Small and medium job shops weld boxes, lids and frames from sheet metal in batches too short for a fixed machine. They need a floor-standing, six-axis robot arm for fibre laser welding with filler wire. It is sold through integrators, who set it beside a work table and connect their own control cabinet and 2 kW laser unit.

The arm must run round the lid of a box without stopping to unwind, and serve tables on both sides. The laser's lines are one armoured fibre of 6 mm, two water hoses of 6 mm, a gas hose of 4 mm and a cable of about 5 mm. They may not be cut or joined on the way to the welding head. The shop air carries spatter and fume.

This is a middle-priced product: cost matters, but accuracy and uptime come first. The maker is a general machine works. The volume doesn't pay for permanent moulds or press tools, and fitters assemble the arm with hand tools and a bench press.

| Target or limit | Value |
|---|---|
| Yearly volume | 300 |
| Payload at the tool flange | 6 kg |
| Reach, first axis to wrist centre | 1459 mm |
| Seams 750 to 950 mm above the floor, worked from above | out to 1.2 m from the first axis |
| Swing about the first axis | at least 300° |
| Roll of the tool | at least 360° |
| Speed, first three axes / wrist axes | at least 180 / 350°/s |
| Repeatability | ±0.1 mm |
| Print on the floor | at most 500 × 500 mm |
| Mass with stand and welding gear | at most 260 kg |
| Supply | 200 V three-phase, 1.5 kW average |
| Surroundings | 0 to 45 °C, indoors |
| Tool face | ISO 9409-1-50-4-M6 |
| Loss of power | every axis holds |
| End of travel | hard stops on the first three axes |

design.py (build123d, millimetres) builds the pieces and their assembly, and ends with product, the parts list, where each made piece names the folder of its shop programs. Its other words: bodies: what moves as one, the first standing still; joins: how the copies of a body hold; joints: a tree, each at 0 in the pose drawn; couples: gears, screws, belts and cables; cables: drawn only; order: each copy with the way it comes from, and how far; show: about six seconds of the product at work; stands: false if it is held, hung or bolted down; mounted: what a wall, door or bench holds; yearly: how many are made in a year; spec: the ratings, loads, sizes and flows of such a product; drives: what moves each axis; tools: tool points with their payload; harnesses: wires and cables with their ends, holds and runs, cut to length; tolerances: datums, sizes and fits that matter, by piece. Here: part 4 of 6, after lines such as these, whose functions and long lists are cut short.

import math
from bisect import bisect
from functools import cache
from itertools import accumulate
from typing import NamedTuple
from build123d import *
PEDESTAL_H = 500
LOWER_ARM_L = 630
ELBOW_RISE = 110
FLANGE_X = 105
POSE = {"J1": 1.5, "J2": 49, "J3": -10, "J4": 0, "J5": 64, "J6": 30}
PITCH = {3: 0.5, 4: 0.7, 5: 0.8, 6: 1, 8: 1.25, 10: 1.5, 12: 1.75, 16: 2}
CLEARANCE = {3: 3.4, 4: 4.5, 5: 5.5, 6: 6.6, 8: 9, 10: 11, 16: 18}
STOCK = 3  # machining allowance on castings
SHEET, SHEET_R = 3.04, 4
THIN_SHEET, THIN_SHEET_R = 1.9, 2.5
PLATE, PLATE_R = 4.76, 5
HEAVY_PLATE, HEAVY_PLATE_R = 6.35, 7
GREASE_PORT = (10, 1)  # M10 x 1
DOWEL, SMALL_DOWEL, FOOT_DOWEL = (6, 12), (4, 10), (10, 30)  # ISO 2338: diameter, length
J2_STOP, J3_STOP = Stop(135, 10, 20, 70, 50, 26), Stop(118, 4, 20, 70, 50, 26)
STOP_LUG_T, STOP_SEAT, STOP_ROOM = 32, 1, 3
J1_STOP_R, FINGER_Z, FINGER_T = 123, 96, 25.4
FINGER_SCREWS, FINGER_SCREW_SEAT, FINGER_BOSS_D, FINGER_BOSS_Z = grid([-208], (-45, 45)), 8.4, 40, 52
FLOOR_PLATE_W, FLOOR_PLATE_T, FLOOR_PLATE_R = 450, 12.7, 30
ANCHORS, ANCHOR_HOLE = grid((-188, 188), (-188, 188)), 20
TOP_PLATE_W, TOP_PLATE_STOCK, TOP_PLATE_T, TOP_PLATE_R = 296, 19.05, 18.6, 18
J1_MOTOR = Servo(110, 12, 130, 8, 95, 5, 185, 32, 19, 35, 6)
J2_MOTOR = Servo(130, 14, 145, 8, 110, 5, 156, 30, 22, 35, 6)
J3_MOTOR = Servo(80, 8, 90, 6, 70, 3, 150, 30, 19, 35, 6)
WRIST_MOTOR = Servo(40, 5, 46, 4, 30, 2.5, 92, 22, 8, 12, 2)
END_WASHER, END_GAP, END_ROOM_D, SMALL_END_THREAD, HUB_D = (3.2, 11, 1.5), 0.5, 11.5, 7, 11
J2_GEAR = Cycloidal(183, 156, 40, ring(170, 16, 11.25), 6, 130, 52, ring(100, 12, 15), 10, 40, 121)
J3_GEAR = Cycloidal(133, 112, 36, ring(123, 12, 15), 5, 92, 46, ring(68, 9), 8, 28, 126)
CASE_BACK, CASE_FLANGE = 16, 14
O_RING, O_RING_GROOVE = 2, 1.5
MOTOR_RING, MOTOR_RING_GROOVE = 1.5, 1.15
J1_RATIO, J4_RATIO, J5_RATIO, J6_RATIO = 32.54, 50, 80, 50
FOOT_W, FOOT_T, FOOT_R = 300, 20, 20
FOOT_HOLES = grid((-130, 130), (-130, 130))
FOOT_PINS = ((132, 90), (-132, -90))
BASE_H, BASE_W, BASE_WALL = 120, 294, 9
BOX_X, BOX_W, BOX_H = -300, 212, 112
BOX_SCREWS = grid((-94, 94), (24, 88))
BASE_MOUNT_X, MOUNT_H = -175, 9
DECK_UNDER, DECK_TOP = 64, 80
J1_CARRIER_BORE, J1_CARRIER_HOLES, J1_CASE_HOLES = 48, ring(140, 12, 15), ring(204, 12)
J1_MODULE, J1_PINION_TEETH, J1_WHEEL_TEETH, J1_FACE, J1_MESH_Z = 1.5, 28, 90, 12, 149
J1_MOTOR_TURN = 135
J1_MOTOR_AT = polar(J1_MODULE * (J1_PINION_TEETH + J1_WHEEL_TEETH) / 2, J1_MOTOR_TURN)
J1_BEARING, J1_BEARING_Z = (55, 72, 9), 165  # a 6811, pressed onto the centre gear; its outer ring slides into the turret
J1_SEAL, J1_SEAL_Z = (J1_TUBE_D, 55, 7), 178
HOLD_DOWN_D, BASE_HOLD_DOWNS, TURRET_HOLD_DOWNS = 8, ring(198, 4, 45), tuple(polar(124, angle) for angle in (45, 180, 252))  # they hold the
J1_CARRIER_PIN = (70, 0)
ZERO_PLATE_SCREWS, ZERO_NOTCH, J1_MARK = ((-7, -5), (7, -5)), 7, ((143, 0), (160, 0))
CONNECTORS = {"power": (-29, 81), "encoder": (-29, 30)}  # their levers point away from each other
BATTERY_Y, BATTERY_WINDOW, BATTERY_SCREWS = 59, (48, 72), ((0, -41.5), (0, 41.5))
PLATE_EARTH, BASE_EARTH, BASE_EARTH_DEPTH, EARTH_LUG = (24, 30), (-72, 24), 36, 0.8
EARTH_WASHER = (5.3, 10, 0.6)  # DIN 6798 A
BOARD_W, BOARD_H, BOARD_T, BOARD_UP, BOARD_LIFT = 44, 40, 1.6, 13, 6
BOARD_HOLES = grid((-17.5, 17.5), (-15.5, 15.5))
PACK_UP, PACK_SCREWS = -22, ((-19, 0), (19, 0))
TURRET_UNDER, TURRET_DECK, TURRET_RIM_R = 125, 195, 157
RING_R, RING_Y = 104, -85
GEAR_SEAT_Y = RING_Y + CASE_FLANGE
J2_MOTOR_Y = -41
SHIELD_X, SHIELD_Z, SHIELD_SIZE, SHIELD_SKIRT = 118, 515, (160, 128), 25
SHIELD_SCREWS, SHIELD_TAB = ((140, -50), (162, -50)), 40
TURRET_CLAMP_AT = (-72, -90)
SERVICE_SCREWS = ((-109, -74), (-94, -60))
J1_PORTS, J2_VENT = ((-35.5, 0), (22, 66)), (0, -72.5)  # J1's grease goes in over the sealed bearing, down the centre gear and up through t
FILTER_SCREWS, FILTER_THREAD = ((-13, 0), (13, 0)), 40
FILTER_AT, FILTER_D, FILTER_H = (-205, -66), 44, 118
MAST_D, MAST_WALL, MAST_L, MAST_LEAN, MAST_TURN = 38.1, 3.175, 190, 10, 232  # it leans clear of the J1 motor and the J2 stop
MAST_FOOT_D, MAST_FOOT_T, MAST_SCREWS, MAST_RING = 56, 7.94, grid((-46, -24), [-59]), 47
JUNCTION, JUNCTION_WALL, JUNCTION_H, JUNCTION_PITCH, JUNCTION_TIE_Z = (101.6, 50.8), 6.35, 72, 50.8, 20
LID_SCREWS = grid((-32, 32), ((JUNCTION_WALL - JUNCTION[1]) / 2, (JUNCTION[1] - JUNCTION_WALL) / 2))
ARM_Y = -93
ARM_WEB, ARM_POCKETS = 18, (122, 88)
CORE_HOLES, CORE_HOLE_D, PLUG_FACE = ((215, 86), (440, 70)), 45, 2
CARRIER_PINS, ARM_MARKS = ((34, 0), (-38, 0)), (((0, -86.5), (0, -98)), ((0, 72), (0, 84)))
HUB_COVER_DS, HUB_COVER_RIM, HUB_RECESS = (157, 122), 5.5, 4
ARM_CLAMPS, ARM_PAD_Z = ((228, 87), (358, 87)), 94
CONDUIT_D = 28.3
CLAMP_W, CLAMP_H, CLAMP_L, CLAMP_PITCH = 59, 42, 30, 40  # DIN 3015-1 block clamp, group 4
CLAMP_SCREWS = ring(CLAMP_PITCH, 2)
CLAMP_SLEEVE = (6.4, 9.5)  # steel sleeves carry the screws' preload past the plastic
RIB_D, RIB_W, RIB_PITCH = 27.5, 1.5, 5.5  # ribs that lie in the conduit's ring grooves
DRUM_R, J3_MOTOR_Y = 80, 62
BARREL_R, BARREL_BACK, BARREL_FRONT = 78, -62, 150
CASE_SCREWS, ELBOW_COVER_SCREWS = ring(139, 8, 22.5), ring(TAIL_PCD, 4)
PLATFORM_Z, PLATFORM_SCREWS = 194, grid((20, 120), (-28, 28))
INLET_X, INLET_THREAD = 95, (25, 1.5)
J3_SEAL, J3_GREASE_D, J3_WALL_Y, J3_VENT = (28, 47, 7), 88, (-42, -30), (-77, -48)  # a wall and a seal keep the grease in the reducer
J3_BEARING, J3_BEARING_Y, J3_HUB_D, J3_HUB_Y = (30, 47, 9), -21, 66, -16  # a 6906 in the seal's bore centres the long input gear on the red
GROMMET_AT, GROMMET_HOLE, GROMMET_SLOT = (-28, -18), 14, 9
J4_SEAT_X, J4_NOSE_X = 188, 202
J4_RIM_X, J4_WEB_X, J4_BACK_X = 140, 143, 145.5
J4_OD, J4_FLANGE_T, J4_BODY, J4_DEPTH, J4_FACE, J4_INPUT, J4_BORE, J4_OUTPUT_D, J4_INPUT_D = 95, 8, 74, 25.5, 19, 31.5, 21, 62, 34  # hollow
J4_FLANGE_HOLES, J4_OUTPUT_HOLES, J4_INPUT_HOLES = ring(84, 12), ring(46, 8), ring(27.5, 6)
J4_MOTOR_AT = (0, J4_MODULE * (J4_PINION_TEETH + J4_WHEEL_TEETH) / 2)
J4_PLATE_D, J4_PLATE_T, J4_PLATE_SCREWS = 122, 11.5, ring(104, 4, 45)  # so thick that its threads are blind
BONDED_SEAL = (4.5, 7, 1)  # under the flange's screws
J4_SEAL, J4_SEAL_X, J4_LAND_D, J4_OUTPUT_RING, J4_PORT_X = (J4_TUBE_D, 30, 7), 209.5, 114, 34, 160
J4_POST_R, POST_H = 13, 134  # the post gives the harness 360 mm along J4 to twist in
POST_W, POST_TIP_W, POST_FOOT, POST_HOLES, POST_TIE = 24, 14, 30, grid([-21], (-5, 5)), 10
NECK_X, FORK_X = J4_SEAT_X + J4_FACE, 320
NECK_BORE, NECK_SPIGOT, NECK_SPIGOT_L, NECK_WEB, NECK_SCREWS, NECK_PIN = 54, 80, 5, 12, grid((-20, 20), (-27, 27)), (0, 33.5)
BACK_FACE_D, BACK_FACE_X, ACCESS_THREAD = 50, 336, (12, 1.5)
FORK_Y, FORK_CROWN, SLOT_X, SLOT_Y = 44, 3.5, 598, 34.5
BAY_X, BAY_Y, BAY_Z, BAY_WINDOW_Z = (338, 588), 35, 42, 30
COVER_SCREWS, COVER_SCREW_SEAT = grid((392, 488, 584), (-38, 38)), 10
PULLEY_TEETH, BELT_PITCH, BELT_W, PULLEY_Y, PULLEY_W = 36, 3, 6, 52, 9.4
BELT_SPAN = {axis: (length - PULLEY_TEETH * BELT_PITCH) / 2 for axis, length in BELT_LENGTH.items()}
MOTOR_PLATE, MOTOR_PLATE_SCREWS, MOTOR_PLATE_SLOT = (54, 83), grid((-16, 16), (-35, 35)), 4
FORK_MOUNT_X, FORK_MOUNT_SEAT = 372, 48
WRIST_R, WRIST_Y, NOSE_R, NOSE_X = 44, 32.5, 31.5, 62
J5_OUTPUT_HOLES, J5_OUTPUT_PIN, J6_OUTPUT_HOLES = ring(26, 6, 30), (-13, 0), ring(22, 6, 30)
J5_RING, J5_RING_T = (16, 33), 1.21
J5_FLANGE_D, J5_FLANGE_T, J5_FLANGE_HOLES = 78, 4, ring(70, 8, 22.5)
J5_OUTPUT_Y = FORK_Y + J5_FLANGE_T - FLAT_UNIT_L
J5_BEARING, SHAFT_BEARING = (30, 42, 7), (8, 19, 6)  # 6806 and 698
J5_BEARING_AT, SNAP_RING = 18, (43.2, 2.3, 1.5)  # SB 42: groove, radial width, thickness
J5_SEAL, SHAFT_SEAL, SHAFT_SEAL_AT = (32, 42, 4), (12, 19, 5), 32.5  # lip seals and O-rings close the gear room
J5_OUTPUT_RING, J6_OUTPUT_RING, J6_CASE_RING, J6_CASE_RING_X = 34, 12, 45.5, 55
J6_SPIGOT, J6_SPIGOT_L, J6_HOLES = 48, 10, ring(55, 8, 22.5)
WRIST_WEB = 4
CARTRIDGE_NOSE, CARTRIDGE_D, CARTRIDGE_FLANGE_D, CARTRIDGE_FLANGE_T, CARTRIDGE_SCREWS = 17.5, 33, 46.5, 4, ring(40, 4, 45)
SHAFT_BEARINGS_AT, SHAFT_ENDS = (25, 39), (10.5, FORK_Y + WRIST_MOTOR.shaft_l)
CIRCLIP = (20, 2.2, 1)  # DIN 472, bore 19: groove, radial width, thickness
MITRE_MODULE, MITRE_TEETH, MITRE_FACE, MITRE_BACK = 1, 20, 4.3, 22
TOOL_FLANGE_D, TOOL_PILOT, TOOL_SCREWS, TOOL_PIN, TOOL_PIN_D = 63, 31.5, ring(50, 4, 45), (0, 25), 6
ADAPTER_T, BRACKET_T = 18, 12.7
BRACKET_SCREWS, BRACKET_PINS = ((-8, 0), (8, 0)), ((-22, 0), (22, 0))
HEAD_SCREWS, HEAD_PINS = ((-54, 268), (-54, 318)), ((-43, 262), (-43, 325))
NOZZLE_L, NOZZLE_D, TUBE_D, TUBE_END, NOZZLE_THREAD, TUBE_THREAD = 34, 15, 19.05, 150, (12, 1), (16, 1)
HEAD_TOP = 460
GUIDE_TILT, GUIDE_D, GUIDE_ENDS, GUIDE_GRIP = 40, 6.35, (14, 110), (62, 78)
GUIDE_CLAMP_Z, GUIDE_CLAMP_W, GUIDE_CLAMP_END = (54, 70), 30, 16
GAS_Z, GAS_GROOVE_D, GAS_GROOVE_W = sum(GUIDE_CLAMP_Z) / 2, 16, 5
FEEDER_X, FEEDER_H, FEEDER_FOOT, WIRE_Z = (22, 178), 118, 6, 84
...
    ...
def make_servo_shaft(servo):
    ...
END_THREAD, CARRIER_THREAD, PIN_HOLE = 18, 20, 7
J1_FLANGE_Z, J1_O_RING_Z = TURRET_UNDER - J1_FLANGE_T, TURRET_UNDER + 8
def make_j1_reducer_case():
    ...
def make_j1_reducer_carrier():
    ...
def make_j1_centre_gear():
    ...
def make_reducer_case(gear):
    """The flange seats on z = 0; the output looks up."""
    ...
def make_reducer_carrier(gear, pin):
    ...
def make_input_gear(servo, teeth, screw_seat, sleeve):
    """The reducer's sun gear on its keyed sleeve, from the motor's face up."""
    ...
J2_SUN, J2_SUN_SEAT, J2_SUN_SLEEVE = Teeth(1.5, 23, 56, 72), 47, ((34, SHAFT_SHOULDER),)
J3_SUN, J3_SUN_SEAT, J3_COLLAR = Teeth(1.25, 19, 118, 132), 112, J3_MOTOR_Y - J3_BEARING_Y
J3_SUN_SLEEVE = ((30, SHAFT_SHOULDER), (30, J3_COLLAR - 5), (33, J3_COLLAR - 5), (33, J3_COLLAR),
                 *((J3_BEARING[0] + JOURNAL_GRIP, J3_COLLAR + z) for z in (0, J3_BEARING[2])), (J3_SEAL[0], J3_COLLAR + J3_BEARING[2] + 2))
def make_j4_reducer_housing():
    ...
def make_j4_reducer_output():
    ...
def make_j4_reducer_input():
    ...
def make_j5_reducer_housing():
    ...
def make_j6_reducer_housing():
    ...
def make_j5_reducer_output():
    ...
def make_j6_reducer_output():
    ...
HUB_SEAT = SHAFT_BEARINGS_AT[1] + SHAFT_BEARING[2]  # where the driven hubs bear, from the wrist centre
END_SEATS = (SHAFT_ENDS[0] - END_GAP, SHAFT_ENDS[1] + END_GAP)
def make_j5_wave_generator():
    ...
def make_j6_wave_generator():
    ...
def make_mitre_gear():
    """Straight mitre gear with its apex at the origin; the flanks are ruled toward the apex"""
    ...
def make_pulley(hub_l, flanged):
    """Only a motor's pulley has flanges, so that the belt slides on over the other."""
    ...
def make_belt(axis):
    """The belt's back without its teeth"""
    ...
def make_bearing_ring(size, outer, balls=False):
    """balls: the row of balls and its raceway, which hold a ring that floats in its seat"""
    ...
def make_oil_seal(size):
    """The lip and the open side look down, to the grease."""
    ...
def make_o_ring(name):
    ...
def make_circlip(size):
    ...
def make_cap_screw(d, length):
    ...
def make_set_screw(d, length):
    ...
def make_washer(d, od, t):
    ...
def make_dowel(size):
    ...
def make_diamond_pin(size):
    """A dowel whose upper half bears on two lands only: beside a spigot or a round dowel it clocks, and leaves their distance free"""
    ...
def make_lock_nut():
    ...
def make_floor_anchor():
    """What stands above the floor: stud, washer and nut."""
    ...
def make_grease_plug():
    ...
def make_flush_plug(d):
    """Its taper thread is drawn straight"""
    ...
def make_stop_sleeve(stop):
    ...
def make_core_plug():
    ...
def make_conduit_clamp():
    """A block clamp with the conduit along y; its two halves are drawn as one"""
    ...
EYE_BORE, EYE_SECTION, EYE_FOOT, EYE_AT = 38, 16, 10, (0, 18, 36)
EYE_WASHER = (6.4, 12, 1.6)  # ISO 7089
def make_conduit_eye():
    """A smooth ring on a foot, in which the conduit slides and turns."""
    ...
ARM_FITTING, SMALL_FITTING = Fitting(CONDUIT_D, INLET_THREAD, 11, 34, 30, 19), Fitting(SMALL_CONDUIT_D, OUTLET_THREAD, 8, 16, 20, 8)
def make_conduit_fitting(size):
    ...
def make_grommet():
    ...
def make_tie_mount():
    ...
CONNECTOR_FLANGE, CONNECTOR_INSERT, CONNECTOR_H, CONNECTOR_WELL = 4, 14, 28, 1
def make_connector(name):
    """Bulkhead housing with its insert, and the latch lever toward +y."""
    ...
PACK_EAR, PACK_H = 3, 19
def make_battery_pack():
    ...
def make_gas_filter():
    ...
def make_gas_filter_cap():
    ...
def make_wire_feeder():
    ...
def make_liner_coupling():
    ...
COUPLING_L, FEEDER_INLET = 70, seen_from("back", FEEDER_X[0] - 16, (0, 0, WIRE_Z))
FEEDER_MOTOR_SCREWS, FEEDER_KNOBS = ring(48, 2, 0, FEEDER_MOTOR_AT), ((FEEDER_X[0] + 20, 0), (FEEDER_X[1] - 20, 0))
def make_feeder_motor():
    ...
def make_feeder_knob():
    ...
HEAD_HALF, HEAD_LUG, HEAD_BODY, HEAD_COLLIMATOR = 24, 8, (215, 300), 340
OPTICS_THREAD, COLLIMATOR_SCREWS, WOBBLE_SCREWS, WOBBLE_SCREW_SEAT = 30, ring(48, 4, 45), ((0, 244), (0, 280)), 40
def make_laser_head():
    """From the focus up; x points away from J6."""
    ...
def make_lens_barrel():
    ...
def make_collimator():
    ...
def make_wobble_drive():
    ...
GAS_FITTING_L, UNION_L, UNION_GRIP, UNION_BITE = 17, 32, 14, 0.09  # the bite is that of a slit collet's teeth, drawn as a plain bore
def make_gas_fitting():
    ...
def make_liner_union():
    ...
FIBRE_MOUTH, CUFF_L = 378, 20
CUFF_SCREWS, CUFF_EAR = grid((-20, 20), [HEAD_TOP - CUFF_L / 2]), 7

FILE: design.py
def cuff_half():
    """Half the swivel cuff. Its ribs lie in the conduit's ring grooves: they take the pull and let the conduit turn."""
    with BuildPart(mode=Mode.PRIVATE) as half:
        rod(38, HEAD_TOP - CUFF_L, HEAD_TOP)
        block((-25, 25), (-CUFF_EAR, CUFF_EAR), (HEAD_TOP - CUFF_L, HEAD_TOP))
        bore(RIB_D, HEAD_TOP - CUFF_L, HEAD_TOP)
        for k in range(4):
            bore(CONDUIT_D + 0.4, HEAD_TOP - RIB_PITCH * (k + 1) + RIB_W, HEAD_TOP - RIB_PITCH * k)
        split(bisect_by=Plane.XZ)
    return half.part


def make_fibre_socket():
    with BuildPart() as socket:
        turn(Turning(((OPTICS_THREAD, HEAD_COLLIMATOR - 8), (OPTICS_THREAD, HEAD_COLLIMATOR), (40, HEAD_COLLIMATOR), (40, 362), (34, 366), (34, HEAD_TOP - CUFF_L + 1)), edge=1))
        # hoses and cable leave by the windows under the cuff
        bore(CONDUIT_D + 0.4, FIBRE_MOUTH, HEAD_TOP)
        block((-12.5, 12.5), (-20, 20), (FIBRE_MOUTH, HEAD_TOP), mode=Mode.SUBTRACT)
        block((-20, 20), (-20, 0), (HEAD_TOP - CUFF_L - 0.2, HEAD_TOP), mode=Mode.SUBTRACT)
        add(Rot(0, 0, 180) * cuff_half())
        bore(4, -20, 0, CUFF_SCREWS, RIGHT)
    return socket.part


def make_cuff_cap():
    with BuildPart() as cap:
        add(cuff_half())
        bore(CLEARANCE[4], 0, 20, CUFF_SCREWS, RIGHT)
        bore(8, CUFF_EAR, 20, CUFF_SCREWS, RIGHT)
    return cap.part


# ======== Where everything stands

BASE = Pos(0, 0, PEDESTAL_H) * Rot(0, 0, -90)
TURRET = BASE * Rot(0, 0, POSE["J1"])
ARM = TURRET * Pos(SHOULDER) * Rot(0, POSE["J2"], 0)
ELBOW = ARM * Pos(0, 0, LOWER_ARM_L) * Rot(0, POSE["J3"], 0)
FOREARM = ELBOW * Pos(BARREL) * Rot(POSE["J4"], 0, 0)
WRIST = FOREARM * Pos(WRIST_CENTRE) * Rot(0, POSE["J5"], 0)
FLANGE = WRIST * Rot(POSE["J6"], 0, 0)


def on(link, side, level, at=(0, 0, 0)):
    """A place on a link's face, with z out of that face."""
    return link * seen_from(side, level, at).location


def up(place, z):
    return place * Pos(0, 0, z)


LOWER_ARM = on(ARM, "right", ARM_Y) * Rot(0, 0, 90)
J1_DRIVE = on(TURRET, "top", TURRET_DECK, (*J1_MOTOR_AT, 0)) * Rot(0, 0, J1_MOTOR_TURN + 180) * Rot(180, 0, 0)
J2_DRIVE = on(TURRET, "right", J2_MOTOR_Y, SHOULDER) * Rot(0, 0, 90)
J3_DRIVE = on(ELBOW, "right", J3_MOTOR_Y) * Rot(0, 0, 90)
J2_CASE, J3_CASE = on(TURRET, "right", GEAR_SEAT_Y, SHOULDER), on(ELBOW, "right", GEAR_SEAT_Y)
J2_CARRIER, J3_CARRIER = (LOWER_ARM * Pos(end.x, 0, ARM_Y - GEAR_SEAT_Y) for end in ARM_ENDS)
J4_AXIS, J4_TURNING = on(ELBOW, "front", 0, BARREL), on(FOREARM, "front", 0)
J4_PINION_AXIS = J4_AXIS * Pos(*J4_MOTOR_AT) * Rot(0, 0, J4_MOTOR_TURN)
J4_DRIVE = J4_PINION_AXIS * Pos(0, 0, J4_MOTOR_X)
J4_WHEEL_AXIS = J4_AXIS * Rot(0, 0, J4_MOTOR_TURN)
J5_AXIS, CROSS_AXIS = on(FOREARM, "left", 0, WRIST_CENTRE), on(FOREARM, "right", 0, WRIST_CENTRE)
J5_DRIVE, J6_DRIVE = J5_AXIS * Pos(-BELT_SPAN["J5"], 0, FORK_Y), CROSS_AXIS * Pos(-BELT_SPAN["J6"], 0, FORK_Y)
J6_AXIS, J6_TURNING = on(WRIST, "front", 0), on(FLANGE, "front", 0) * Rot(0, 0, 180)
# Each mitre gear has a tooth on its x axis; one of the cross shaft's points into a gap of the other gear.
CROSS_SHAFT, J6_SHAFT = on(WRIST, "right", 0), J6_AXIS * Rot(0, 0, 180 / MITRE_TEETH)
OVER = Rot(180, 0, 0)
TOOL = J6_TURNING * Pos(0, 0, FLANGE_X)
HEAD = TOOL * HEAD_ON_TOOL
GUIDE, GUIDE_CLAMP = HEAD * Rot(0, -GUIDE_TILT, 0), on(HEAD, "right", 0)
GAS_PORT, LINER_UNION = on(HEAD, "front", GUIDE_CLAMP_END, (0, 0, GAS_Z)), GUIDE * Pos(0, 0, GUIDE_ENDS[1] - UNION_GRIP)
REAR_PLATE = on(BASE, "back", BOX_X)
BATTERY_PLATE = REAR_PLATE * Pos(*BATTERY_AT, PLATE + SHEET) * Rot(0, 180, 0)
BOARD = BATTERY_PLATE * Pos(0, BOARD_UP, SHEET + BOARD_LIFT)
PACK = BATTERY_PLATE * Pos(0, PACK_UP, SHEET)
ELBOW_COVER = on(ELBOW, "back", BARREL_BACK, BARREL)
FEEDER = ELBOW * Pos(0, 0, PLATFORM_Z + HEAVY_PLATE)
FILTER = TURRET * Pos(*FILTER_AT, TURRET_DECK + HEAVY_PLATE)
FITTING = on(ELBOW, "right", RING_Y, (INLET_X, 0, ELBOW_RISE))
FORK_SIDES = (on(FOREARM, "left", FORK_Y), on(FOREARM, "right", -FORK_Y))
MAST = up(TURRET, TURRET_DECK + MAST_FOOT_T) * Rot(0, 0, MAST_TURN) * Rot(0, MAST_LEAN, 0)
JUNCTION_BOX = Location(up(MAST, MAST_L).position, TURRET.orientation) * Pos(-JUNCTION_PITCH / 2, 0, PLATE)
JUNCTION_FITTING = on(JUNCTION_BOX, "bottom", -PLATE, (-JUNCTION_PITCH / 2, 0, 0))
OUTLETS = {name: JUNCTION_BOX * plane.location for name, plane in OUTLET_SEATS.items()}
TIE_POST = J4_AXIS * Pos(0, -J4_POST_R, J4_MOTOR_X) * Rot(0, 0, 90) * OVER
TIE_MOUNTS = (BASE * Pos(BASE_MOUNT_X, 0, BASE_WALL - 1), FOREARM * Pos(FORK_MOUNT_X, 0, -BAY_Z), JUNCTION_BOX * Pos(JUNCTION[0] / 2 - JUNCTION_WALL, 0, JUNCTION_TIE_Z) * Rot(0, -90, 0))
ARM_STOP_PINS = tuple(LOWER_ARM * Pos(*at, STOP_SEAT) * OVER for at in ARM_STOPS)

J1_STOP_PIN = on(TURRET, "bottom", TURRET_UNDER, (J1_STOP_R, 0, 0))
HUB_COVERS = tuple(LOWER_ARM * Pos(end.x, 0, end.height - HUB_RECESS) for end in ARM_ENDS)
EARTHS = {"base earth": REAR_PLATE * Pos(*BASE_EARTH, -BASE_EARTH_DEPTH), "plate earth": REAR_PLATE * Pos(*PLATE_EARTH) * OVER}
CLAMPS = (TURRET * Pos(*TURRET_CLAMP_AT, TURRET_DECK + HEAVY_PLATE),
          *(LOWER_ARM * Pos(*at, ARM_PAD_Z + tier * (CLAMP_H + THIN_SHEET)) * Rot(0, 0, -90) for tier in (0, 1) for at in ARM_CLAMPS))
CONDUIT_EYE = ELBOW * Pos(SADDLE_CLAMP_X, STRUT_Y - HEAVY_PLATE_R - SADDLE_W + CLAMP_W / 2, SADDLE_Z) * Rot(0, 0, -90)
HARNESS_COVER = LOWER_ARM * Plane(((ARM_CLAMPS[0][0] + ARM_CLAMPS[1][0]) / 2, ARM_CLAMPS[0][1] - COVER_GAP / 2 - THIN_SHEET, ARM_PAD_Z + 1), (0, 0, 1), (0, 1, 0)).location
GREASE_PLUGS = (*(TURRET * Pos(*at, TURRET_DECK) for at in J1_PORTS), on(TURRET, "left", J2_MOTOR_Y, SHOULDER) * Pos(*J2_VENT),
                *(LOWER_ARM * Pos(end.x, 0, end.floor + ARM_WEB) for end in ARM_ENDS), on(ELBOW, "back", J3_VENT[0], (0, J3_VENT[1], 0)))
FLUSH_PLUGS = (*(up(J4_AXIS * plane.location, -1) for plane in J4_PORTS.values()), *(up(WRIST * plane.location, -1) for plane in WRIST_PORTS.values()),
               *(TURRET * Pos(*at, TURRET_DECK + STOCK) for at in TURRET_HOLD_DOWNS), *(BASE * Pos(*at, DECK_TOP + STOCK) for at in BASE_HOLD_DOWNS))
ACCESS_PLUGS = tuple(J4_TURNING * Pos(*at, SLOT_X - 1) for at in NECK_SCREWS)
BELT_DRIVES, BELT_DRIVEN = (J5_DRIVE, J6_DRIVE), (J5_AXIS, CROSS_SHAFT)
GEAR_SHAFTS, CARTRIDGES = (CROSS_SHAFT, J6_SHAFT), (CROSS_AXIS, J6_AXIS)
J5_OUTPUT = on(WRIST, "left", J5_OUTPUT_Y)
# The seat of each hub's end washer, and its body
HUB_ENDS = {"J4 pinion": (up(J4_PINION_AXIS, J4_PINION_SEAT), "J4 rotor"),
            "J5 motor pulley": (up(J5_DRIVE, END_SEATS[1] - FORK_Y), "J5 rotor"), "J5 pulley": (up(J5_AXIS, END_SEATS[1]), "J5 input"),
            "J6 motor pulley": (up(J6_DRIVE, END_SEATS[1] - FORK_Y), "J6 rotor"), "J6 pulley": (up(CROSS_SHAFT, END_SEATS[1]), "J6 cross shaft"),
            "mitre gear 1": (up(CROSS_SHAFT, END_SEATS[0]) * OVER, "J6 cross shaft"), "mitre gear 2": (up(J6_SHAFT, END_SEATS[0]) * OVER, "J6 input"),
            "J6 wave generator": (up(J6_SHAFT, END_SEATS[1]), "J6 input")}
# The middle of each 6 mm pin, the copy that it is pressed into, and its body
DOWELS = ((TOOL * Pos(*TOOL_PIN), "Tool flange-1", "flange"), (TOOL * Pos(*BRACKET_PINS[0], ADAPTER_T), "Head bracket-1", "flange"),
          (TOOL * BRACKET_ON_TOOL * Pos(*BRACKET_HEAD_PINS[0], BRACKET_T), "Head bracket-1", "flange"))
HEAD_PINS_TURN = math.degrees(math.atan2(BRACKET_HEAD_PINS[1][1] - BRACKET_HEAD_PINS[0][1], BRACKET_HEAD_PINS[1][0] - BRACKET_HEAD_PINS[0][0]))
DIAMOND_PINS = ((BASE * Pos(*J1_CARRIER_PIN, DECK_TOP), "Base-1", "base"),
                *((LOWER_ARM * Pos(end.x, 0, end.floor) * Pos(*end.pin) * OVER, "Lower arm-1", "lower arm") for end in ARM_ENDS),
                (TOOL * Pos(*BRACKET_PINS[1], ADAPTER_T) * OVER, "Head bracket-1", "flange"),
                (TOOL * BRACKET_ON_TOOL * Pos(*BRACKET_HEAD_PINS[1], BRACKET_T) * Rot(0, 0, HEAD_PINS_TURN), "Head bracket-1", "flange"))
FOOT_PINS_TURN = math.degrees(math.atan2(FOOT_PINS[0][1], FOOT_PINS[0][0]))


class Screws(NamedTuple):
    """Cap screws of one pattern: their heads bear at z of the place."""
    body: str
    d: int
    length: int
    place: Location
    z: float
    at: tuple = ((0, 0),)


SCREWS = {
    "foot": Screws("base", 16, 40, BASE, FOOT_T + 3, FOOT_HOLES),
    "J1 carrier": Screws("base", 10, 35, BASE * OVER, -DECK_UNDER, J1_CARRIER_HOLES),
    "stop finger": Screws("base", 16, 35, BASE, FINGER_Z + FINGER_SCREW_SEAT, FINGER_SCREWS),
    "zero plate": Screws("base", 3, 8, BASE * ZERO_PLATE_SEAT.location, SHEET, ZERO_PLATE_SCREWS),
    "base tie mount": Screws("base", 4, 12, TIE_MOUNTS[0] * OVER, BASE_WALL - 1),
    "connector plate": Screws("base", 5, 12, REAR_PLATE, PLATE, BOX_SCREWS),
    "connectors": Screws("base", 4, 10, REAR_PLATE, PLATE + CONNECTOR_FLANGE, CONNECTOR_PLATE_CUTS["face"][1][0].at),
    **{name: Screws("base", 5, 8, place, EARTH_LUG + EARTH_WASHER[2]) for name, place in EARTHS.items()},
    "battery plate": Screws("base", 4, 10, REAR_PLATE, PLATE + SHEET, shifted(BATTERY_SCREWS, BATTERY_AT)),
    "board": Screws("base", 3, 10, BOARD, BOARD_T, BOARD_HOLES),
    "battery pack": Screws("base", 3, 6, PACK, PACK_EAR, PACK_SCREWS),
    "J1 case": Screws("turret", 8, 35, TURRET * OVER, -J1_FLANGE_Z, J1_CASE_HOLES),
    "J1 pinion": Screws("J1 rotor", 6, 20, J1_DRIVE, TURRET_DECK - J1_MESH_Z - J1_PINION_RECESS + 2),
    "J1 motor": Screws("turret", 8, 25, J1_DRIVE * OVER, J1_MOTOR.flange, motor_screws(J1_MOTOR)),
    "mast": Screws("turret", 6, 20, TURRET, TURRET_DECK + MAST_FOOT_T, MAST_SCREWS),
    "junction tie mount": Screws("turret", 4, 10, TIE_MOUNTS[2] * OVER, JUNCTION_WALL),
    "junction lid": Screws("turret", 3, 10, JUNCTION_BOX, JUNCTION_H + SHEET, LID_SCREWS),
    "service plate": Screws("turret", 6, 20, TURRET, TURRET_DECK + HEAVY_PLATE, SERVICE_SCREWS),
    "turret clamp": Screws("turret", 6, 60, CLAMPS[0], CLAMP_H + SHEET, CLAMP_SCREWS),
    "gas filter": Screws("turret", 4, 12, FILTER * OVER, HEAVY_PLATE, FILTER_SCREWS),
    "shield": Screws("turret", 5, 12, TURRET, SHIELD_Z + PLATE, SHIELD_SCREWS),
    "J2 case": Screws("turret", 6, 25, J2_CASE, CASE_FLANGE, J2_GEAR.case_holes),
    "J2 input gear": Screws("J2 rotor", 6, 25, J2_DRIVE, J2_SUN_SEAT),
    "J2 motor": Screws("turret", 8, 25, J2_DRIVE * OVER, J2_MOTOR.flange, motor_screws(J2_MOTOR)),
    "J2 carrier": Screws("lower arm", 10, 40, J2_CARRIER, J2_GEAR.face + ARM_WEB + PLATE, J2_GEAR.carrier_holes),
    "J3 carrier": Screws("lower arm", 8, 40, J3_CARRIER, J3_GEAR.face + ARM_WEB + PLATE, J3_GEAR.carrier_holes),
    "J2 hub cover": Screws("lower arm", 4, 10, HUB_COVERS[0], SHEET, ARM_ENDS[0].cover_screws),
    "J3 hub cover": Screws("lower arm", 4, 10, HUB_COVERS[1], SHEET, ARM_ENDS[1].cover_screws),
    "arm clamps": Screws("lower arm", 6, 100, LOWER_ARM, ARM_PAD_Z + 2 * CLAMP_H + THIN_SHEET + SHEET, ARM_CLAMP_SCREWS),
    "J3 case": Screws("elbow", 5, 25, J3_CASE, CASE_FLANGE, J3_GEAR.case_holes),
    "J3 input gear": Screws("J3 rotor", 6, 90, J3_DRIVE, J3_SUN_SEAT),
    "J3 motor": Screws("elbow", 6, 20, J3_DRIVE * OVER, J3_MOTOR.flange, motor_screws(J3_MOTOR)),
    "J4 case": Screws("elbow", 5, 20, J4_AXIS, CASE_SCREW_SEAT, CASE_SCREWS),
    "J4 reducer": Screws("elbow", 3, 16, J4_AXIS, J4_SEAT_X + J4_FLANGE_T, J4_FLANGE_HOLES),
    "J4 gear": Screws("J4 input", 3, 12, J4_WHEEL_AXIS * OVER, -J4_WHEEL_GEAR.z0, J4_INPUT_HOLES),
    "J4 motor": Screws("elbow", 4, 10, J4_DRIVE * OVER, WRIST_MOTOR.flange, flipped(motor_screws(WRIST_MOTOR))),
    "J4 motor flange": Screws("elbow", 4, 20, J4_AXIS * OVER, BONDED_SEAL[2] - J4_MOTOR_X, J4_PLATE_SCREWS),
    "elbow post": Screws("elbow", 4, 10, TIE_POST, PLATE, POST_HOLES),
    "elbow cover": Screws("elbow", 5, 12, ELBOW_COVER, SHEET, ELBOW_COVER_SCREWS[::2]),
    "cable guard": Screws("elbow", 5, 16, ELBOW_COVER, 2 * SHEET, ELBOW_COVER_SCREWS[1::2]),
    "feeder": Screws("elbow", 6, 25, FEEDER, FEEDER_FOOT, PLATFORM_SCREWS),
    "feeder motor": Screws("elbow", 5, 40, on(FEEDER, "left", 0), 12, flipped(FEEDER_MOTOR_SCREWS)),
    "conduit eye": Screws("elbow", 6, 30, CONDUIT_EYE, EYE_FOOT + EYE_WASHER[2], CLAMP_SCREWS),
    "J4 output": Screws("forearm", 4, 20, J4_TURNING, NECK_X + NECK_WEB, J4_OUTPUT_HOLES),
    "neck": Screws("forearm", 6, 25, J4_TURNING, BACK_FACE_X, NECK_SCREWS),
    "fork tie mount": Screws("forearm", 4, 10, TIE_MOUNTS[1] * OVER, FORK_MOUNT_SEAT - BAY_Z),
    "J5 reducer": Screws("forearm", 3, 12, J5_AXIS, FORK_Y + J5_FLANGE_T, J5_FLANGE_HOLES),
    "cross cartridge": Screws("forearm", 3, 12, CROSS_AXIS, CARTRIDGE_END, CARTRIDGE_SCREWS),
    "J5 motor": Screws("forearm", 4, 10, J5_DRIVE * OVER, WRIST_MOTOR.flange, flipped(motor_screws(WRIST_MOTOR))),
    "J6 motor": Screws("forearm", 4, 10, J6_DRIVE * OVER, WRIST_MOTOR.flange, flipped(motor_screws(WRIST_MOTOR))),
    "J5 motor plate": Screws("forearm", 4, 12, J5_DRIVE, PLATE, MOTOR_PLATE_SCREWS),
    "J6 motor plate": Screws("forearm", 4, 12, J6_DRIVE, PLATE, MOTOR_PLATE_SCREWS),
    "left cover": Screws("forearm", 4, 16, FORK_SIDES[0], COVER_SCREW_SEAT, COVER_SCREWS),
    "right cover": Screws("forearm", 4, 16, FORK_SIDES[1], COVER_SCREW_SEAT, COVER_SCREWS),
    "J5 output": Screws("wrist", 4, 12, CROSS_SHAFT, WRIST_WEB + J5_RING_T - J5_OUTPUT_Y, J5_OUTPUT_HOLES),
    "J6 cartridge": Screws("wrist", 3, 10, J6_AXIS, CARTRIDGE_END, CARTRIDGE_SCREWS),
    "J6 reducer": Screws("wrist", 3, 30, J6_AXIS, J6_OUTPUT_X - 4, J6_HOLES),
    "tool flange": Screws("flange", 4, 12, J6_TURNING, TOOL_WEB_X, J6_OUTPUT_HOLES),
    "adapter": Screws("flange", 6, 25, TOOL, ADAPTER_T, TOOL_SCREWS),
    "head bracket": Screws("flange", 6, 25, TOOL * OVER, -ADAPTER_SCREW_SEAT, BRACKET_SCREWS),
    "collimator": Screws("flange", 4, 50, HEAD, HEAD_COLLIMATOR, COLLIMATOR_SCREWS),
    "wobble drive": Screws("flange", 4, 50, on(HEAD, "front", HEAD_HALF), WOBBLE_SCREW_SEAT, WOBBLE_SCREWS),
    "head": Screws("flange", 5, 20, on(HEAD, "left", 0), BRACKET_T / 2 + HEAD_LUG, flipped(HEAD_SCREWS)),
    "cuff": Screws("flange", 4, 12, on(HEAD, "right", 0), CUFF_EAR, CUFF_SCREWS),
    **{name: Screws(body, 3, 8, place, END_WASHER[2]) for name, (place, body) in HUB_ENDS.items()},
}


def screws_of_size(d, length):
    """(pattern, place) of every screw of that size, in the order of their numbers."""
    return [(name, s.place * Pos(x, y, s.z)) for name, s in SCREWS.items() if (s.d, s.length) == (d, length) for x, y in s.at]


def cap_screws(d, length):
    return [place * make_cap_screw(d, length) for _, place in screws_of_size(d, length)]


if __name__ == "__main__":
    assembly = Compound(children=[
        Pos(0, 0, 0) * make_floor_plate(),  # Floor plate-1
        Pos(0, 0, FLOOR_PLATE_T) * make_column(),  # Column-1
        up(BASE, -TOP_PLATE_T) * make_top_plate(),  # Top plate-1
        *[Pos(x, y, FLOOR_PLATE_T) * make_floor_anchor() for x, y in ANCHORS],  # Floor anchor
        BASE * make_base(),  # Base-1
        up(BASE, FINGER_Z) * make_j1_stop_finger(),  # J1 stop finger-1
        BASE * ZERO_PLATE_SEAT.location * make_zero_plate(),  # Zero plate-1
        BASE * Pos(*FOOT_PINS[0], -FOOT_DOWEL[1] / 2) * make_dowel(FOOT_DOWEL),  # Foot dowel-1
        BASE * Pos(*FOOT_PINS[1], -FOOT_DOWEL[1] / 2) * Rot(0, 0, FOOT_PINS_TURN) * make_diamond_pin(FOOT_DOWEL),  # Foot diamond pin-1
        *[BASE * Pos(x, y, FOOT_T) * make_washer(17, 30, 3) for x, y in FOOT_HOLES],  # Foot washer
        REAR_PLATE * make_connector_plate(),  # Connector plate-1
        REAR_PLATE * Pos(*CONNECTORS["power"], PLATE) * make_connector("power"),  # Power connector-1
        REAR_PLATE * Pos(*CONNECTORS["encoder"], PLATE) * Rot(0, 0, 180) * make_connector("encoder"),  # Encoder connector-1
        *[up(place, EARTH_LUG) * make_washer(*EARTH_WASHER) for place in EARTHS.values()],  # Earth washer
        BATTERY_PLATE * make_battery_plate(),  # Battery plate-1
        *[BOARD * Pos(x, y, -BOARD_LIFT) * make_washer(3.2, 6, BOARD_LIFT) for x, y in BOARD_HOLES],  # Board spacer
        BOARD * make_battery_board(),  # Battery board-1
        PACK * make_battery_pack(),  # Encoder battery-1
        BASE * make_j1_cable_tube(),  # J1 cable tube-1
        BASE * make_j1_reducer_carrier(),  # J1 reducer carrier-1
        TURRET * make_j1_reducer_case(),  # J1 reducer case-1
        TURRET * Rot(0, 0, J1_MOTOR_TURN + 180 / J1_WHEEL_TEETH) * make_j1_centre_gear(),  # J1 centre gear-1
        up(TURRET, J1_O_RING_Z) * make_o_ring("J1 case seal"),  # J1 case seal-1
        up(BASE, DECK_TOP - O_RING_GROOVE / 2) * make_o_ring("J1 carrier seal"),  # J1 carrier seal-1
        up(J1_DRIVE, MOTOR_RING_GROOVE / 2) * make_o_ring("J1 motor seal"),  # J1 motor seal-1
        up(TURRET, J1_BEARING_Z) * make_bearing_ring(J1_BEARING, False, balls=True),  # Bearing 6811 inner ring-1
        up(TURRET, J1_BEARING_Z) * make_bearing_ring(J1_BEARING, True, balls=True),  # Bearing 6811 outer ring-1
        up(TURRET, J1_SEAL_Z) * make_oil_seal(J1_SEAL),  # J1 oil seal-1
        TURRET * make_turret(),  # Turret-1
        J1_DRIVE * make_servo(J1_MOTOR),  # J1 motor-1
        J1_DRIVE * make_servo_shaft(J1_MOTOR),  # J1 motor shaft-1
        up(J1_DRIVE, TURRET_DECK - J1_MESH_Z) * OVER * make_j1_pinion(),  # J1 pinion-1
        up(J1_DRIVE, TURRET_DECK - J1_MESH_Z - J1_PINION_RECESS) * make_washer(6.4, 25, 2),  # Pinion washer-1
        up(TURRET, TURRET_DECK) * make_service_plate(),  # Service plate-1
        up(TURRET, TURRET_DECK - MOTOR_RING_GROOVE / 2) * make_o_ring("Mast seal"),  # Mast seal-1
        up(TURRET, TURRET_DECK) * make_mast_foot(),  # Mast foot-1
        MAST * make_mast_tube(),  # Mast tube-1
        up(JUNCTION_BOX, -PLATE) * make_junction_floor(),  # Junction floor-1
        JUNCTION_BOX * make_junction_box(),  # Junction box-1
        up(JUNCTION_BOX, JUNCTION_H) * make_junction_lid(),  # Junction lid-1
        *[place * make_conduit_fitting(SMALL_FITTING) for place in OUTLETS.values()],  # Small conduit fitting
        FILTER * make_gas_filter(),  # Gas filter-1
        FILTER * make_gas_filter_cap(),  # Gas filter cap-1
        TURRET * Pos(SHIELD_X, 0, SHIELD_Z) * Rot(0, 90, 0) * make_spatter_shield(),  # Spatter shield-1
        J2_CASE * make_reducer_case(J2_GEAR),  # J2 reducer case-1
        J2_CARRIER * make_reducer_carrier(J2_GEAR, CARRIER_PINS[0]),  # J2 reducer carrier-1
        J2_DRIVE * make_input_gear(J2_MOTOR, J2_SUN, J2_SUN_SEAT, J2_SUN_SLEEVE),  # J2 input gear-1
        up(J2_CASE, -CASE_BACK / 2) * make_o_ring("J2 case seal"),  # J2 case seal-1
        up(J2_CARRIER, J2_GEAR.face + O_RING_GROOVE / 2) * make_o_ring("J2 carrier seal"),  # J2 carrier seal-1
        up(J2_DRIVE, MOTOR_RING_GROOVE / 2) * make_o_ring("J2 motor seal"),  # J2 motor seal-1
        J2_DRIVE * make_servo(J2_MOTOR),  # J2 motor-1
        J2_DRIVE * make_servo_shaft(J2_MOTOR),  # J2 motor shaft-1
        LOWER_ARM * make_lower_arm(),  # Lower arm-1
        *[LOWER_ARM * Pos(x, y, PLUG_FACE) * make_core_plug() for x, y in CORE_HOLES],  # Core plug
        up(J2_CARRIER, J2_GEAR.face + ARM_WEB) * make_load_ring("J2"),  # J2 load ring-1
        up(J3_CARRIER, J3_GEAR.face + ARM_WEB) * make_load_ring("J3"),  # J3 load ring-1
        HUB_COVERS[0] * make_hub_cover(ARM_ENDS[0]),  # J2 hub cover-1
        HUB_COVERS[1] * make_hub_cover(ARM_ENDS[1]),  # J3 hub cover-1
        HARNESS_COVER * make_harness_cover(),  # Harness cover-1
        J3_CASE * make_reducer_case(J3_GEAR),  # J3 reducer case-1
        J3_CARRIER * make_reducer_carrier(J3_GEAR, CARRIER_PINS[1]),  # J3 reducer carrier-1
        J3_DRIVE * make_input_gear(J3_MOTOR, J3_SUN, J3_SUN_SEAT, J3_SUN_SLEEVE),  # J3 input gear-1
        up(J3_DRIVE, J3_COLLAR) * make_bearing_ring(J3_BEARING, False, balls=True),  # Bearing 6906 inner ring-1
        up(J3_DRIVE, J3_COLLAR) * make_bearing_ring(J3_BEARING, True, balls=True),  # Bearing 6906 outer ring-1

        on(ELBOW, "left", J3_WALL_Y[0] + 0.5) * make_oil_seal(J3_SEAL),  # J3 oil seal-1
        up(J3_CASE, -CASE_BACK / 2) * make_o_ring("J3 case seal"),  # J3 case seal-1
        up(J3_CARRIER, J3_GEAR.face + O_RING_GROOVE / 2) * make_o_ring("J3 carrier seal"),  # J3 carrier seal-1
        up(J3_DRIVE, MOTOR_RING_GROOVE / 2) * make_o_ring("J3 motor seal"),  # J3 motor seal-1
        J3_DRIVE * make_servo(J3_MOTOR),  # J3 motor-1
        J3_DRIVE * make_servo_shaft(J3_MOTOR),  # J3 motor shaft-1
        ELBOW * make_elbow_housing(),  # Elbow housing-1
        *[place * make_conduit_fitting(ARM_FITTING) for place in (FITTING, JUNCTION_FITTING)],  # Conduit fitting
        ELBOW_COVER * make_elbow_cover(),  # Elbow cover-1
        ELBOW_COVER * Pos(*GROMMET_AT) * make_grommet(),  # Grommet-1
        up(ELBOW_COVER, SHEET) * Rot(0, 0, 90) * make_cable_guard(),  # Cable guard-1
        J4_AXIS * make_j4_gear_case(),  # J4 gear case-1
        J4_AXIS * make_j4_motor_flange(),  # J4 motor flange-1
        *[J4_AXIS * Pos(x, y, J4_MOTOR_X - BONDED_SEAL[2]) * make_washer(*BONDED_SEAL) for x, y in J4_PLATE_SCREWS],  # Sealing washer
        J4_AXIS * make_j4_cable_tube(),  # J4 cable tube-1
        J4_PINION_AXIS * make_j4_pinion(),  # J4 pinion-1
        J4_WHEEL_AXIS * make_j4_gear(),  # J4 gear-1
        up(J4_AXIS, J4_SEAT_X) * make_j4_reducer_housing(),  # J4 reducer housing-1
        up(J4_TURNING, J4_SEAT_X) * make_j4_reducer_output(),  # J4 reducer output-1
        up(J4_WHEEL_AXIS, J4_SEAT_X) * make_j4_reducer_input(),  # J4 reducer input shaft-1
        up(J4_AXIS, J4_SEAT_X - CASE_BACK / 2) * make_o_ring("J4 case seal"),  # J4 case seal-1
        up(J4_AXIS, J4_BACK_X - MOTOR_RING_GROOVE / 2) * make_o_ring("J4 flange seal"),  # J4 flange seal-1
        up(J4_DRIVE, MOTOR_RING_GROOVE / 2) * make_o_ring("J4 motor seal"),  # J4 motor seal-1
        up(J4_TURNING, NECK_X + MOTOR_RING_GROOVE / 2) * make_o_ring("J4 output seal"),  # J4 output seal-1
        up(J4_TURNING, J4_SEAL_X) * make_oil_seal(J4_SEAL),  # J4 oil seal-1
        *[place * make_servo(WRIST_MOTOR) for place in (J4_DRIVE, J5_DRIVE, J6_DRIVE)],  # Wrist motor
        *[place * make_servo_shaft(WRIST_MOTOR) for place in (J4_DRIVE, J5_DRIVE, J6_DRIVE)],  # Wrist motor shaft
        J4_TURNING * make_forearm_neck(),  # Forearm neck-1
        FOREARM * make_fork(),  # Fork-1
        J4_TURNING * Pos(*NECK_PIN, NECK_END - SMALL_DOWEL[1] / 2) * Rot(0, 0, 90) * make_diamond_pin(SMALL_DOWEL),  # Small diamond pin-1
        *[place * make_flush_plug(ACCESS_THREAD[0]) for place in ACCESS_PLUGS],  # Access plug
        *[place * make_fork_cover() for place in FORK_SIDES],  # Fork cover
        *[place * make_motor_plate() for place in (J5_DRIVE, J6_DRIVE)],  # Motor plate
        *[up(place, PULLEY_Y - FORK_Y) * make_pulley(PULLEY_Y - FORK_Y - WRIST_MOTOR.pilot_h - END_GAP, True) for place in BELT_DRIVES],  # Pulley
        *[up(place, PULLEY_Y) * make_pulley(PULLEY_Y - HUB_SEAT, False) for place in BELT_DRIVEN],  # Plain pulley
        up(J5_AXIS, PULLEY_Y + PULLEY_W / 2) * make_belt("J5"),  # J5 belt-1
        up(CROSS_AXIS, PULLEY_Y + PULLEY_W / 2) * make_belt("J6"),  # J6 belt-1
        up(J5_AXIS, J5_OUTPUT_Y) * make_j5_reducer_housing(),  # J5 reducer housing-1
        J5_OUTPUT * make_j5_reducer_output(),  # J5 reducer output-1
        J5_OUTPUT * Pos(*J5_OUTPUT_PIN, -WRIST_WEB) * make_dowel(SMALL_DOWEL),  # Small dowel-1
        up(CROSS_SHAFT, WRIST_WEB - J5_OUTPUT_Y) * make_load_ring("J5"),  # J5 load ring-1
        up(J5_AXIS, J5_OUTPUT_Y) * make_j5_wave_generator(),  # J5 wave generator-1
        WRIST * make_wrist_body(),  # Wrist body-1
        up(CROSS_AXIS, J5_BEARING_AT) * make_bearing_ring(J5_BEARING, False),  # Bearing 6806 inner ring-1
        up(CROSS_AXIS, J5_BEARING_AT) * make_bearing_ring(J5_BEARING, True),  # Bearing 6806 outer ring-1
        up(CROSS_SHAFT, SNAP_RING_AT) * make_circlip(SNAP_RING),  # Snap ring-1
        up(CROSS_SHAFT, WRIST_Y - J5_SEAL[2]) * make_oil_seal(J5_SEAL),  # J5 oil seal-1
        up(J5_OUTPUT, MOTOR_RING_GROOVE / 2) * make_o_ring("J5 output seal"),  # J5 output seal-1
        *[place * make_bearing_cartridge() for place in CARTRIDGES],  # Bearing cartridge
        *[place * make_gear_shaft() for place in GEAR_SHAFTS],  # Gear shaft
        *[place * make_mitre_gear() for place in GEAR_SHAFTS],  # Mitre gear
        *[up(place, MITRE_BACK) * make_washer(SHAFT_BEARING[0] + 0.1, HUB_D, SHAFT_BEARINGS_AT[0] - MITRE_BACK) for place in GEAR_SHAFTS],  # Mitre spacer
        *[place * key_place(z) * make_key() for place in GEAR_SHAFTS for z in SHAFT_KEYS],  # Key
        *[place * make_washer(*END_WASHER) for place, _ in HUB_ENDS.values()],  # End washer
        *[up(place, z) * make_bearing_ring(SHAFT_BEARING, False) for place in GEAR_SHAFTS for z in SHAFT_BEARINGS_AT],  # Bearing 698 inner ring
        *[up(place, z) * make_bearing_ring(SHAFT_BEARING, True) for place in CARTRIDGES for z in SHAFT_BEARINGS_AT],  # Bearing 698 outer ring
        *[up(place, SHAFT_SEAL_AT) * make_oil_seal(SHAFT_SEAL) for place in CARTRIDGES],  # Gear shaft seal
        *[up(place, CIRCLIP_AT) * make_circlip(CIRCLIP) for place in CARTRIDGES],  # Circlip
        up(J6_AXIS, J6_CASE_RING_X) * make_o_ring("J6 case seal"),  # J6 case seal-1
        up(J6_TURNING, J6_OUTPUT_X + MOTOR_RING_GROOVE / 2) * make_o_ring("J6 output seal"),  # J6 output seal-1
        up(J6_AXIS, J6_OUTPUT_X) * OVER * make_j6_reducer_housing(),  # J6 reducer housing-1
        up(J6_TURNING, J6_OUTPUT_X) * OVER * make_j6_reducer_output(),  # J6 reducer output-1
        up(J6_SHAFT, J6_OUTPUT_X) * OVER * make_j6_wave_generator(),  # J6 wave generator-1
        J6_TURNING * make_tool_flange(),  # Tool flange-1
        *[up(place, -DOWEL[1] / 2) * make_dowel(DOWEL) for place, _, _ in DOWELS],  # Dowel
        *[up(place, -DOWEL[1] / 2) * make_diamond_pin(DOWEL) for place, _, _ in DIAMOND_PINS],  # Diamond pin
        TOOL * make_head_adapter(),  # Head adapter-1
        TOOL * BRACKET_ON_TOOL * make_head_bracket(),  # Head bracket-1
        HEAD * make_laser_head(),  # Laser head-1
        HEAD * make_lens_barrel(),  # Lens barrel-1
        HEAD * make_collimator(),  # Collimator-1
        HEAD * make_wobble_drive(),  # Wobble drive-1
        HEAD * make_fibre_socket(),  # Fibre socket-1
        HEAD * make_cuff_cap(),  # Cuff cap-1
        HEAD * make_nozzle_tube(),  # Nozzle tube-1
        HEAD * make_nozzle(),  # Nozzle-1
        GUIDE_CLAMP * make_guide_clamp(),  # Guide clamp-1
        GUIDE * make_wire_guide(),  # Wire guide-1
        GAS_PORT * make_gas_fitting(),  # Gas fitting-1
        LINER_UNION * make_liner_union(),  # Liner union-1
        up(ELBOW, PLATFORM_Z) * Rot(0, 0, -90) * make_feeder_bracket(),  # Feeder bracket-1
        FEEDER * make_wire_feeder(),  # Wire feeder-1
        FEEDER * make_feeder_motor(),  # Feeder motor-1
        FEEDER * FEEDER_INLET.location * make_liner_coupling(),  # Liner coupling-1
        *[FEEDER * Pos(x, y, FEEDER_H + 6) * make_feeder_knob() for x, y in FEEDER_KNOBS],  # Feeder knob
        *[place * make_conduit_clamp() for place in CLAMPS],  # Conduit clamp
        *[place * Pos(x, y) * make_washer(*CLAMP_SLEEVE, CLAMP_H) for place in CLAMPS for x, y in CLAMP_SCREWS],  # Clamp sleeve
        *[up(place, CLAMP_H) * make_clamp_plate() for place in (CLAMPS[0], *CLAMPS[3:])],  # Clamp plate
        CONDUIT_EYE * make_conduit_eye(),  # Conduit eye
        *[CONDUIT_EYE * Pos(x, y) * make_washer(*CLAMP_SLEEVE, EYE_FOOT) for x, y in CLAMP_SCREWS],  # Eye sleeve
        *[CONDUIT_EYE * Pos(x, y, EYE_FOOT) * make_washer(*EYE_WASHER) for x, y in CLAMP_SCREWS],  # Eye washer
        TIE_POST * make_tie_post(),  # Elbow tie post-1
        *[place * make_tie_mount() for place in TIE_MOUNTS],  # Tie mount
        *[place * make_stop_pin(J2_STOP) for place in (*ARM_STOP_PINS, J1_STOP_PIN)],  # Arm stop pin
        *[place * make_stop_sleeve(J2_STOP) for place in ARM_STOP_PINS],  # Arm stop sleeve
        *[place * make_grease_plug() for place in GREASE_PLUGS],  # Grease plug
        *[place * make_flush_plug(GREASE_PORT[0]) for place in FLUSH_PLUGS],  # Flush grease plug
        *[CONDUIT_EYE * Pos(x, y, -HEAVY_PLATE) * OVER * make_lock_nut() for x, y in CLAMP_SCREWS],  # Lock nut
        GUIDE_CLAMP * Pos(*GUIDE_SCREWS[1], GUIDE_D / 2 + 10) * make_set_screw(4, 10),  # Set screw M4x10-1
        GUIDE_CLAMP * Pos(*GUIDE_SCREWS[0], GAS_GROOVE_D / 2 + 6) * make_set_screw(4, 6),  # Set screw M4x6-1
        *cap_screws(3, 6),  # Screw M3x6
        *cap_screws(3, 8),  # Screw M3x8
        *cap_screws(3, 10),  # Screw M3x10
        *cap_screws(3, 12),  # Screw M3x12
        *cap_screws(3, 16),  # Screw M3x16
        *cap_screws(3, 30),  # Screw M3x30
        *cap_screws(4, 10),  # Screw M4x10
        *cap_screws(4, 12),  # Screw M4x12
        *cap_screws(4, 16),  # Screw M4x16
        *cap_screws(4, 20),  # Screw M4x20
        *cap_screws(4, 50),  # Screw M4x50
        *cap_screws(5, 8),  # Screw M5x8
        *cap_screws(5, 12),  # Screw M5x12
        *cap_screws(5, 16),  # Screw M5x16
        *cap_screws(5, 20),  # Screw M5x20
        *cap_screws(5, 25),  # Screw M5x25
        *cap_screws(5, 40),  # Screw M5x40
        *cap_screws(6, 20),  # Screw M6x20
        *cap_screws(6, 25),  # Screw M6x25
        *cap_screws(6, 30),  # Screw M6x30
        *cap_screws(6, 60),  # Screw M6x60
        *cap_screws(6, 90),  # Screw M6x90
        *cap_screws(6, 100),  # Screw M6x100
        *cap_screws(8, 25),  # Screw M8x25
        *cap_screws(8, 35),  # Screw M8x35
        *cap_screws(8, 40),  # Screw M8x40
        *cap_screws(10, 35),  # Screw M10x35
        *cap_screws(10, 40),  # Screw M10x40
        *cap_screws(16, 35),  # Screw M16x35
        *cap_screws(16, 40),  # Screw M16x40
    ])


# ======== The product

def point(place, *at):
    return [round(v, 3) for v in (place * Pos(*at or (0, 0, 0))).position]


def way(place, *direction):
    return [round(v, 6) for v in ((place * Pos(*direction or (0, 0, 1))).position - place.position).normalized()]


def copies(piece, *numbers):
    return [f"{piece}-{n}" for n in numbers]


def firsts(*pieces):
    return [f"{piece}-1" for piece in pieces]


def screw_names(pattern):
    d, length = SCREWS[pattern].d, SCREWS[pattern].length
    return [f"Screw M{d}x{length}-{n}" for n, (name, _) in enumerate(screws_of_size(d, length), 1) if name == pattern]


def threads(d, z0, z1, at=((0, 0),), pitch=0.0, male=False, plane=Plane.XY):
    return [{"male": male, "d": d, "pitch": pitch or PITCH[d], "from": point(plane.location, x, y, z0), "to": point(plane.location, x, y, z1)} for x, y in at]


BLUE, BLACK, RED, ZINC, STEEL = "#1b4fb4 paint", "#141416 paint", "#b8322c paint", "zinc steel", "bright steel"
S235, DC01, A356, A5052, A6061, C45, CRMO = "mild steel S235", "steel DC01", "aluminium A356", "aluminium 5052-H32", "aluminium 6061-T6", "steel C45", "alloy steel 42CrMo4"

MADE = {
    "Floor plate": (S235, "#a9a8a4 paint"), "Column": (S235, BLACK), "Top plate": (S235, BLACK),
    "Base": ("cast iron", BLUE), "Connector plate": (S235, ZINC), "Battery plate": (S235, BLUE), "Battery board": ("FR4", "green plastic"),
    "J1 cable tube": (C45, STEEL), "J1 pinion": (CRMO, STEEL), "Turret": ("ductile iron", BLUE),
    "Service plate": (S235, ZINC), "Spatter shield": (S235, "#3a373c paint"), "Clamp plate": (S235, BLACK),
    "Lower arm": (A356, BLUE), "Harness cover": (DC01, BLUE),
    "Elbow housing": (A356, BLUE), "Elbow cover": (S235, BLUE), "Cable guard": (S235, BLUE), "Feeder bracket": (S235, ZINC),
    "J4 gear case": (A6061, BLUE), "J4 motor flange": (A6061, "aluminium"), "J4 cable tube": (C45, STEEL), "J4 gear": (CRMO, STEEL), "J4 pinion": (CRMO, STEEL),
    "Forearm neck": (A6061, BLUE), "Fork": (A356, BLUE), "Fork cover": (A356, BLUE), "Motor plate": (S235, ZINC),
    "Wrist body": (A356, BLUE), "Bearing cartridge": (C45, "blackened steel"), "Gear shaft": (C45, STEEL), "Tool flange": (C45, "nickel"),
    "Head adapter": (A6061, "aluminium"), "Head bracket": (A6061, "aluminium"), "Guide clamp": (A6061, "aluminium"),
    "Nozzle tube": ("stainless steel 303", "stainless steel"), "Nozzle": ("copper", "copper"), "Wire guide": ("brass C360", "brass"),
    "J1 stop finger": ("structural steel S355", BLUE), "Arm stop pin": (CRMO, "blackened steel"), "Elbow tie post": (S235, ZINC),
    "J2 load ring": (C45, "blackened steel"), "J3 load ring": (C45, "blackened steel"), "J5 load ring": ("spring steel", "blackened steel"),
    "J2 hub cover": (A5052, BLUE), "J3 hub cover": (A5052, BLUE), "Zero plate": (S235, ZINC),
    "Mast foot": (S235, BLACK), "Mast tube": (S235, BLACK), "Junction floor": (S235, BLACK), "Junction box": (S235, BLACK), "Junction lid": (S235, BLACK),
}
pieces = {name: {"folder": name.lower().replace(" ", "_"), "material": material, "finish": finish} for name, (material, finish) in MADE.items()}
pieces["Nozzle"]["threads"] = threads(NOZZLE_THREAD[0], NOZZLE_L + RELIEF, NOZZLE.outside[-1][1], pitch=NOZZLE_THREAD[1], male=True)
pieces["Nozzle tube"]["threads"] = (threads(NOZZLE_THREAD[0], NOZZLE_L, NOZZLE_L + NOZZLE_TAP, pitch=NOZZLE_THREAD[1])
                                    + threads(TUBE_THREAD[0], TUBE_END + RELIEF, NOZZLE_TUBE.outside[-1][1], pitch=TUBE_THREAD[1], male=True))


def buy(unit, *parts, material="steel"):
    """Lists the parts of one bought unit: (piece, finish, grams) and, if it has any, its threads."""
    for piece, finish, grams, *tapped in parts:
        pieces[piece] = {"bought": unit, "material": material, "finish": finish, "grams": grams, **({"threads": tapped[0]} if tapped else {})}


for axis, servo, rating, grams in (("J1", J1_MOTOR, "1.5 kW 4.9 N m 5000 rpm, with 24 V brake 8 N m", 6800), ("J2", J2_MOTOR, "1.8 kW 5.7 N m 5000 rpm, with 24 V brake 12 N m", 8200),
                                   ("J3", J3_MOTOR, "750 W 2.4 N m 5000 rpm, with 24 V brake 3.2 N m", 3200), ("Wrist", WRIST_MOTOR, "100 W 0.32 N m 6000 rpm, with 24 V brake 0.38 N m", 600)):
    end_screw = (6, servo.shaft_l, servo.shaft_l - END_THREAD) if servo.large else (3, servo.shaft_l, servo.shaft_l - SMALL_END_THREAD)
    buy(f"AC servo motor {servo.frame} frame 200 V {rating}, shaft seal and absolute encoder, short shaft {servo.shaft} x {servo.shaft_l} to order with key and end thread",
        (f"{axis} motor", BLACK, round(0.91 * grams)), (f"{axis} motor shaft", STEEL, round(0.09 * grams), threads(*end_screw)))
buy(f"hollow cycloidal reducer RV-50C, {J1_RATIO} to 1, 490 N m, with main bearings and centre gear", ("J1 reducer case", "blackened steel", 6000),
    ("J1 reducer carrier", STEEL, 7400, threads(10, DECK_TOP, DECK_TOP + CARRIER_THREAD, J1_CARRIER_HOLES)), ("J1 centre gear", STEEL, 1300))
for axis, gear, size, torque, grams in (("J2", J2_GEAR, "RV-60N", 600, (3500, 5400, 300)), ("J3", J3_GEAR, "RV-25N", 245, (1500, 2300, 520))):
    buy(f"cycloidal reducer {size}, {gear.ratio} to 1, {torque} N m, with main bearings and input gear", (f"{axis} reducer case", "blackened steel", grams[0]),
        (f"{axis} reducer carrier", STEEL, grams[1], threads(gear.carrier_screw, gear.face, gear.face - CARRIER_THREAD, gear.carrier_holes)), (f"{axis} input gear", STEEL, grams[2]))
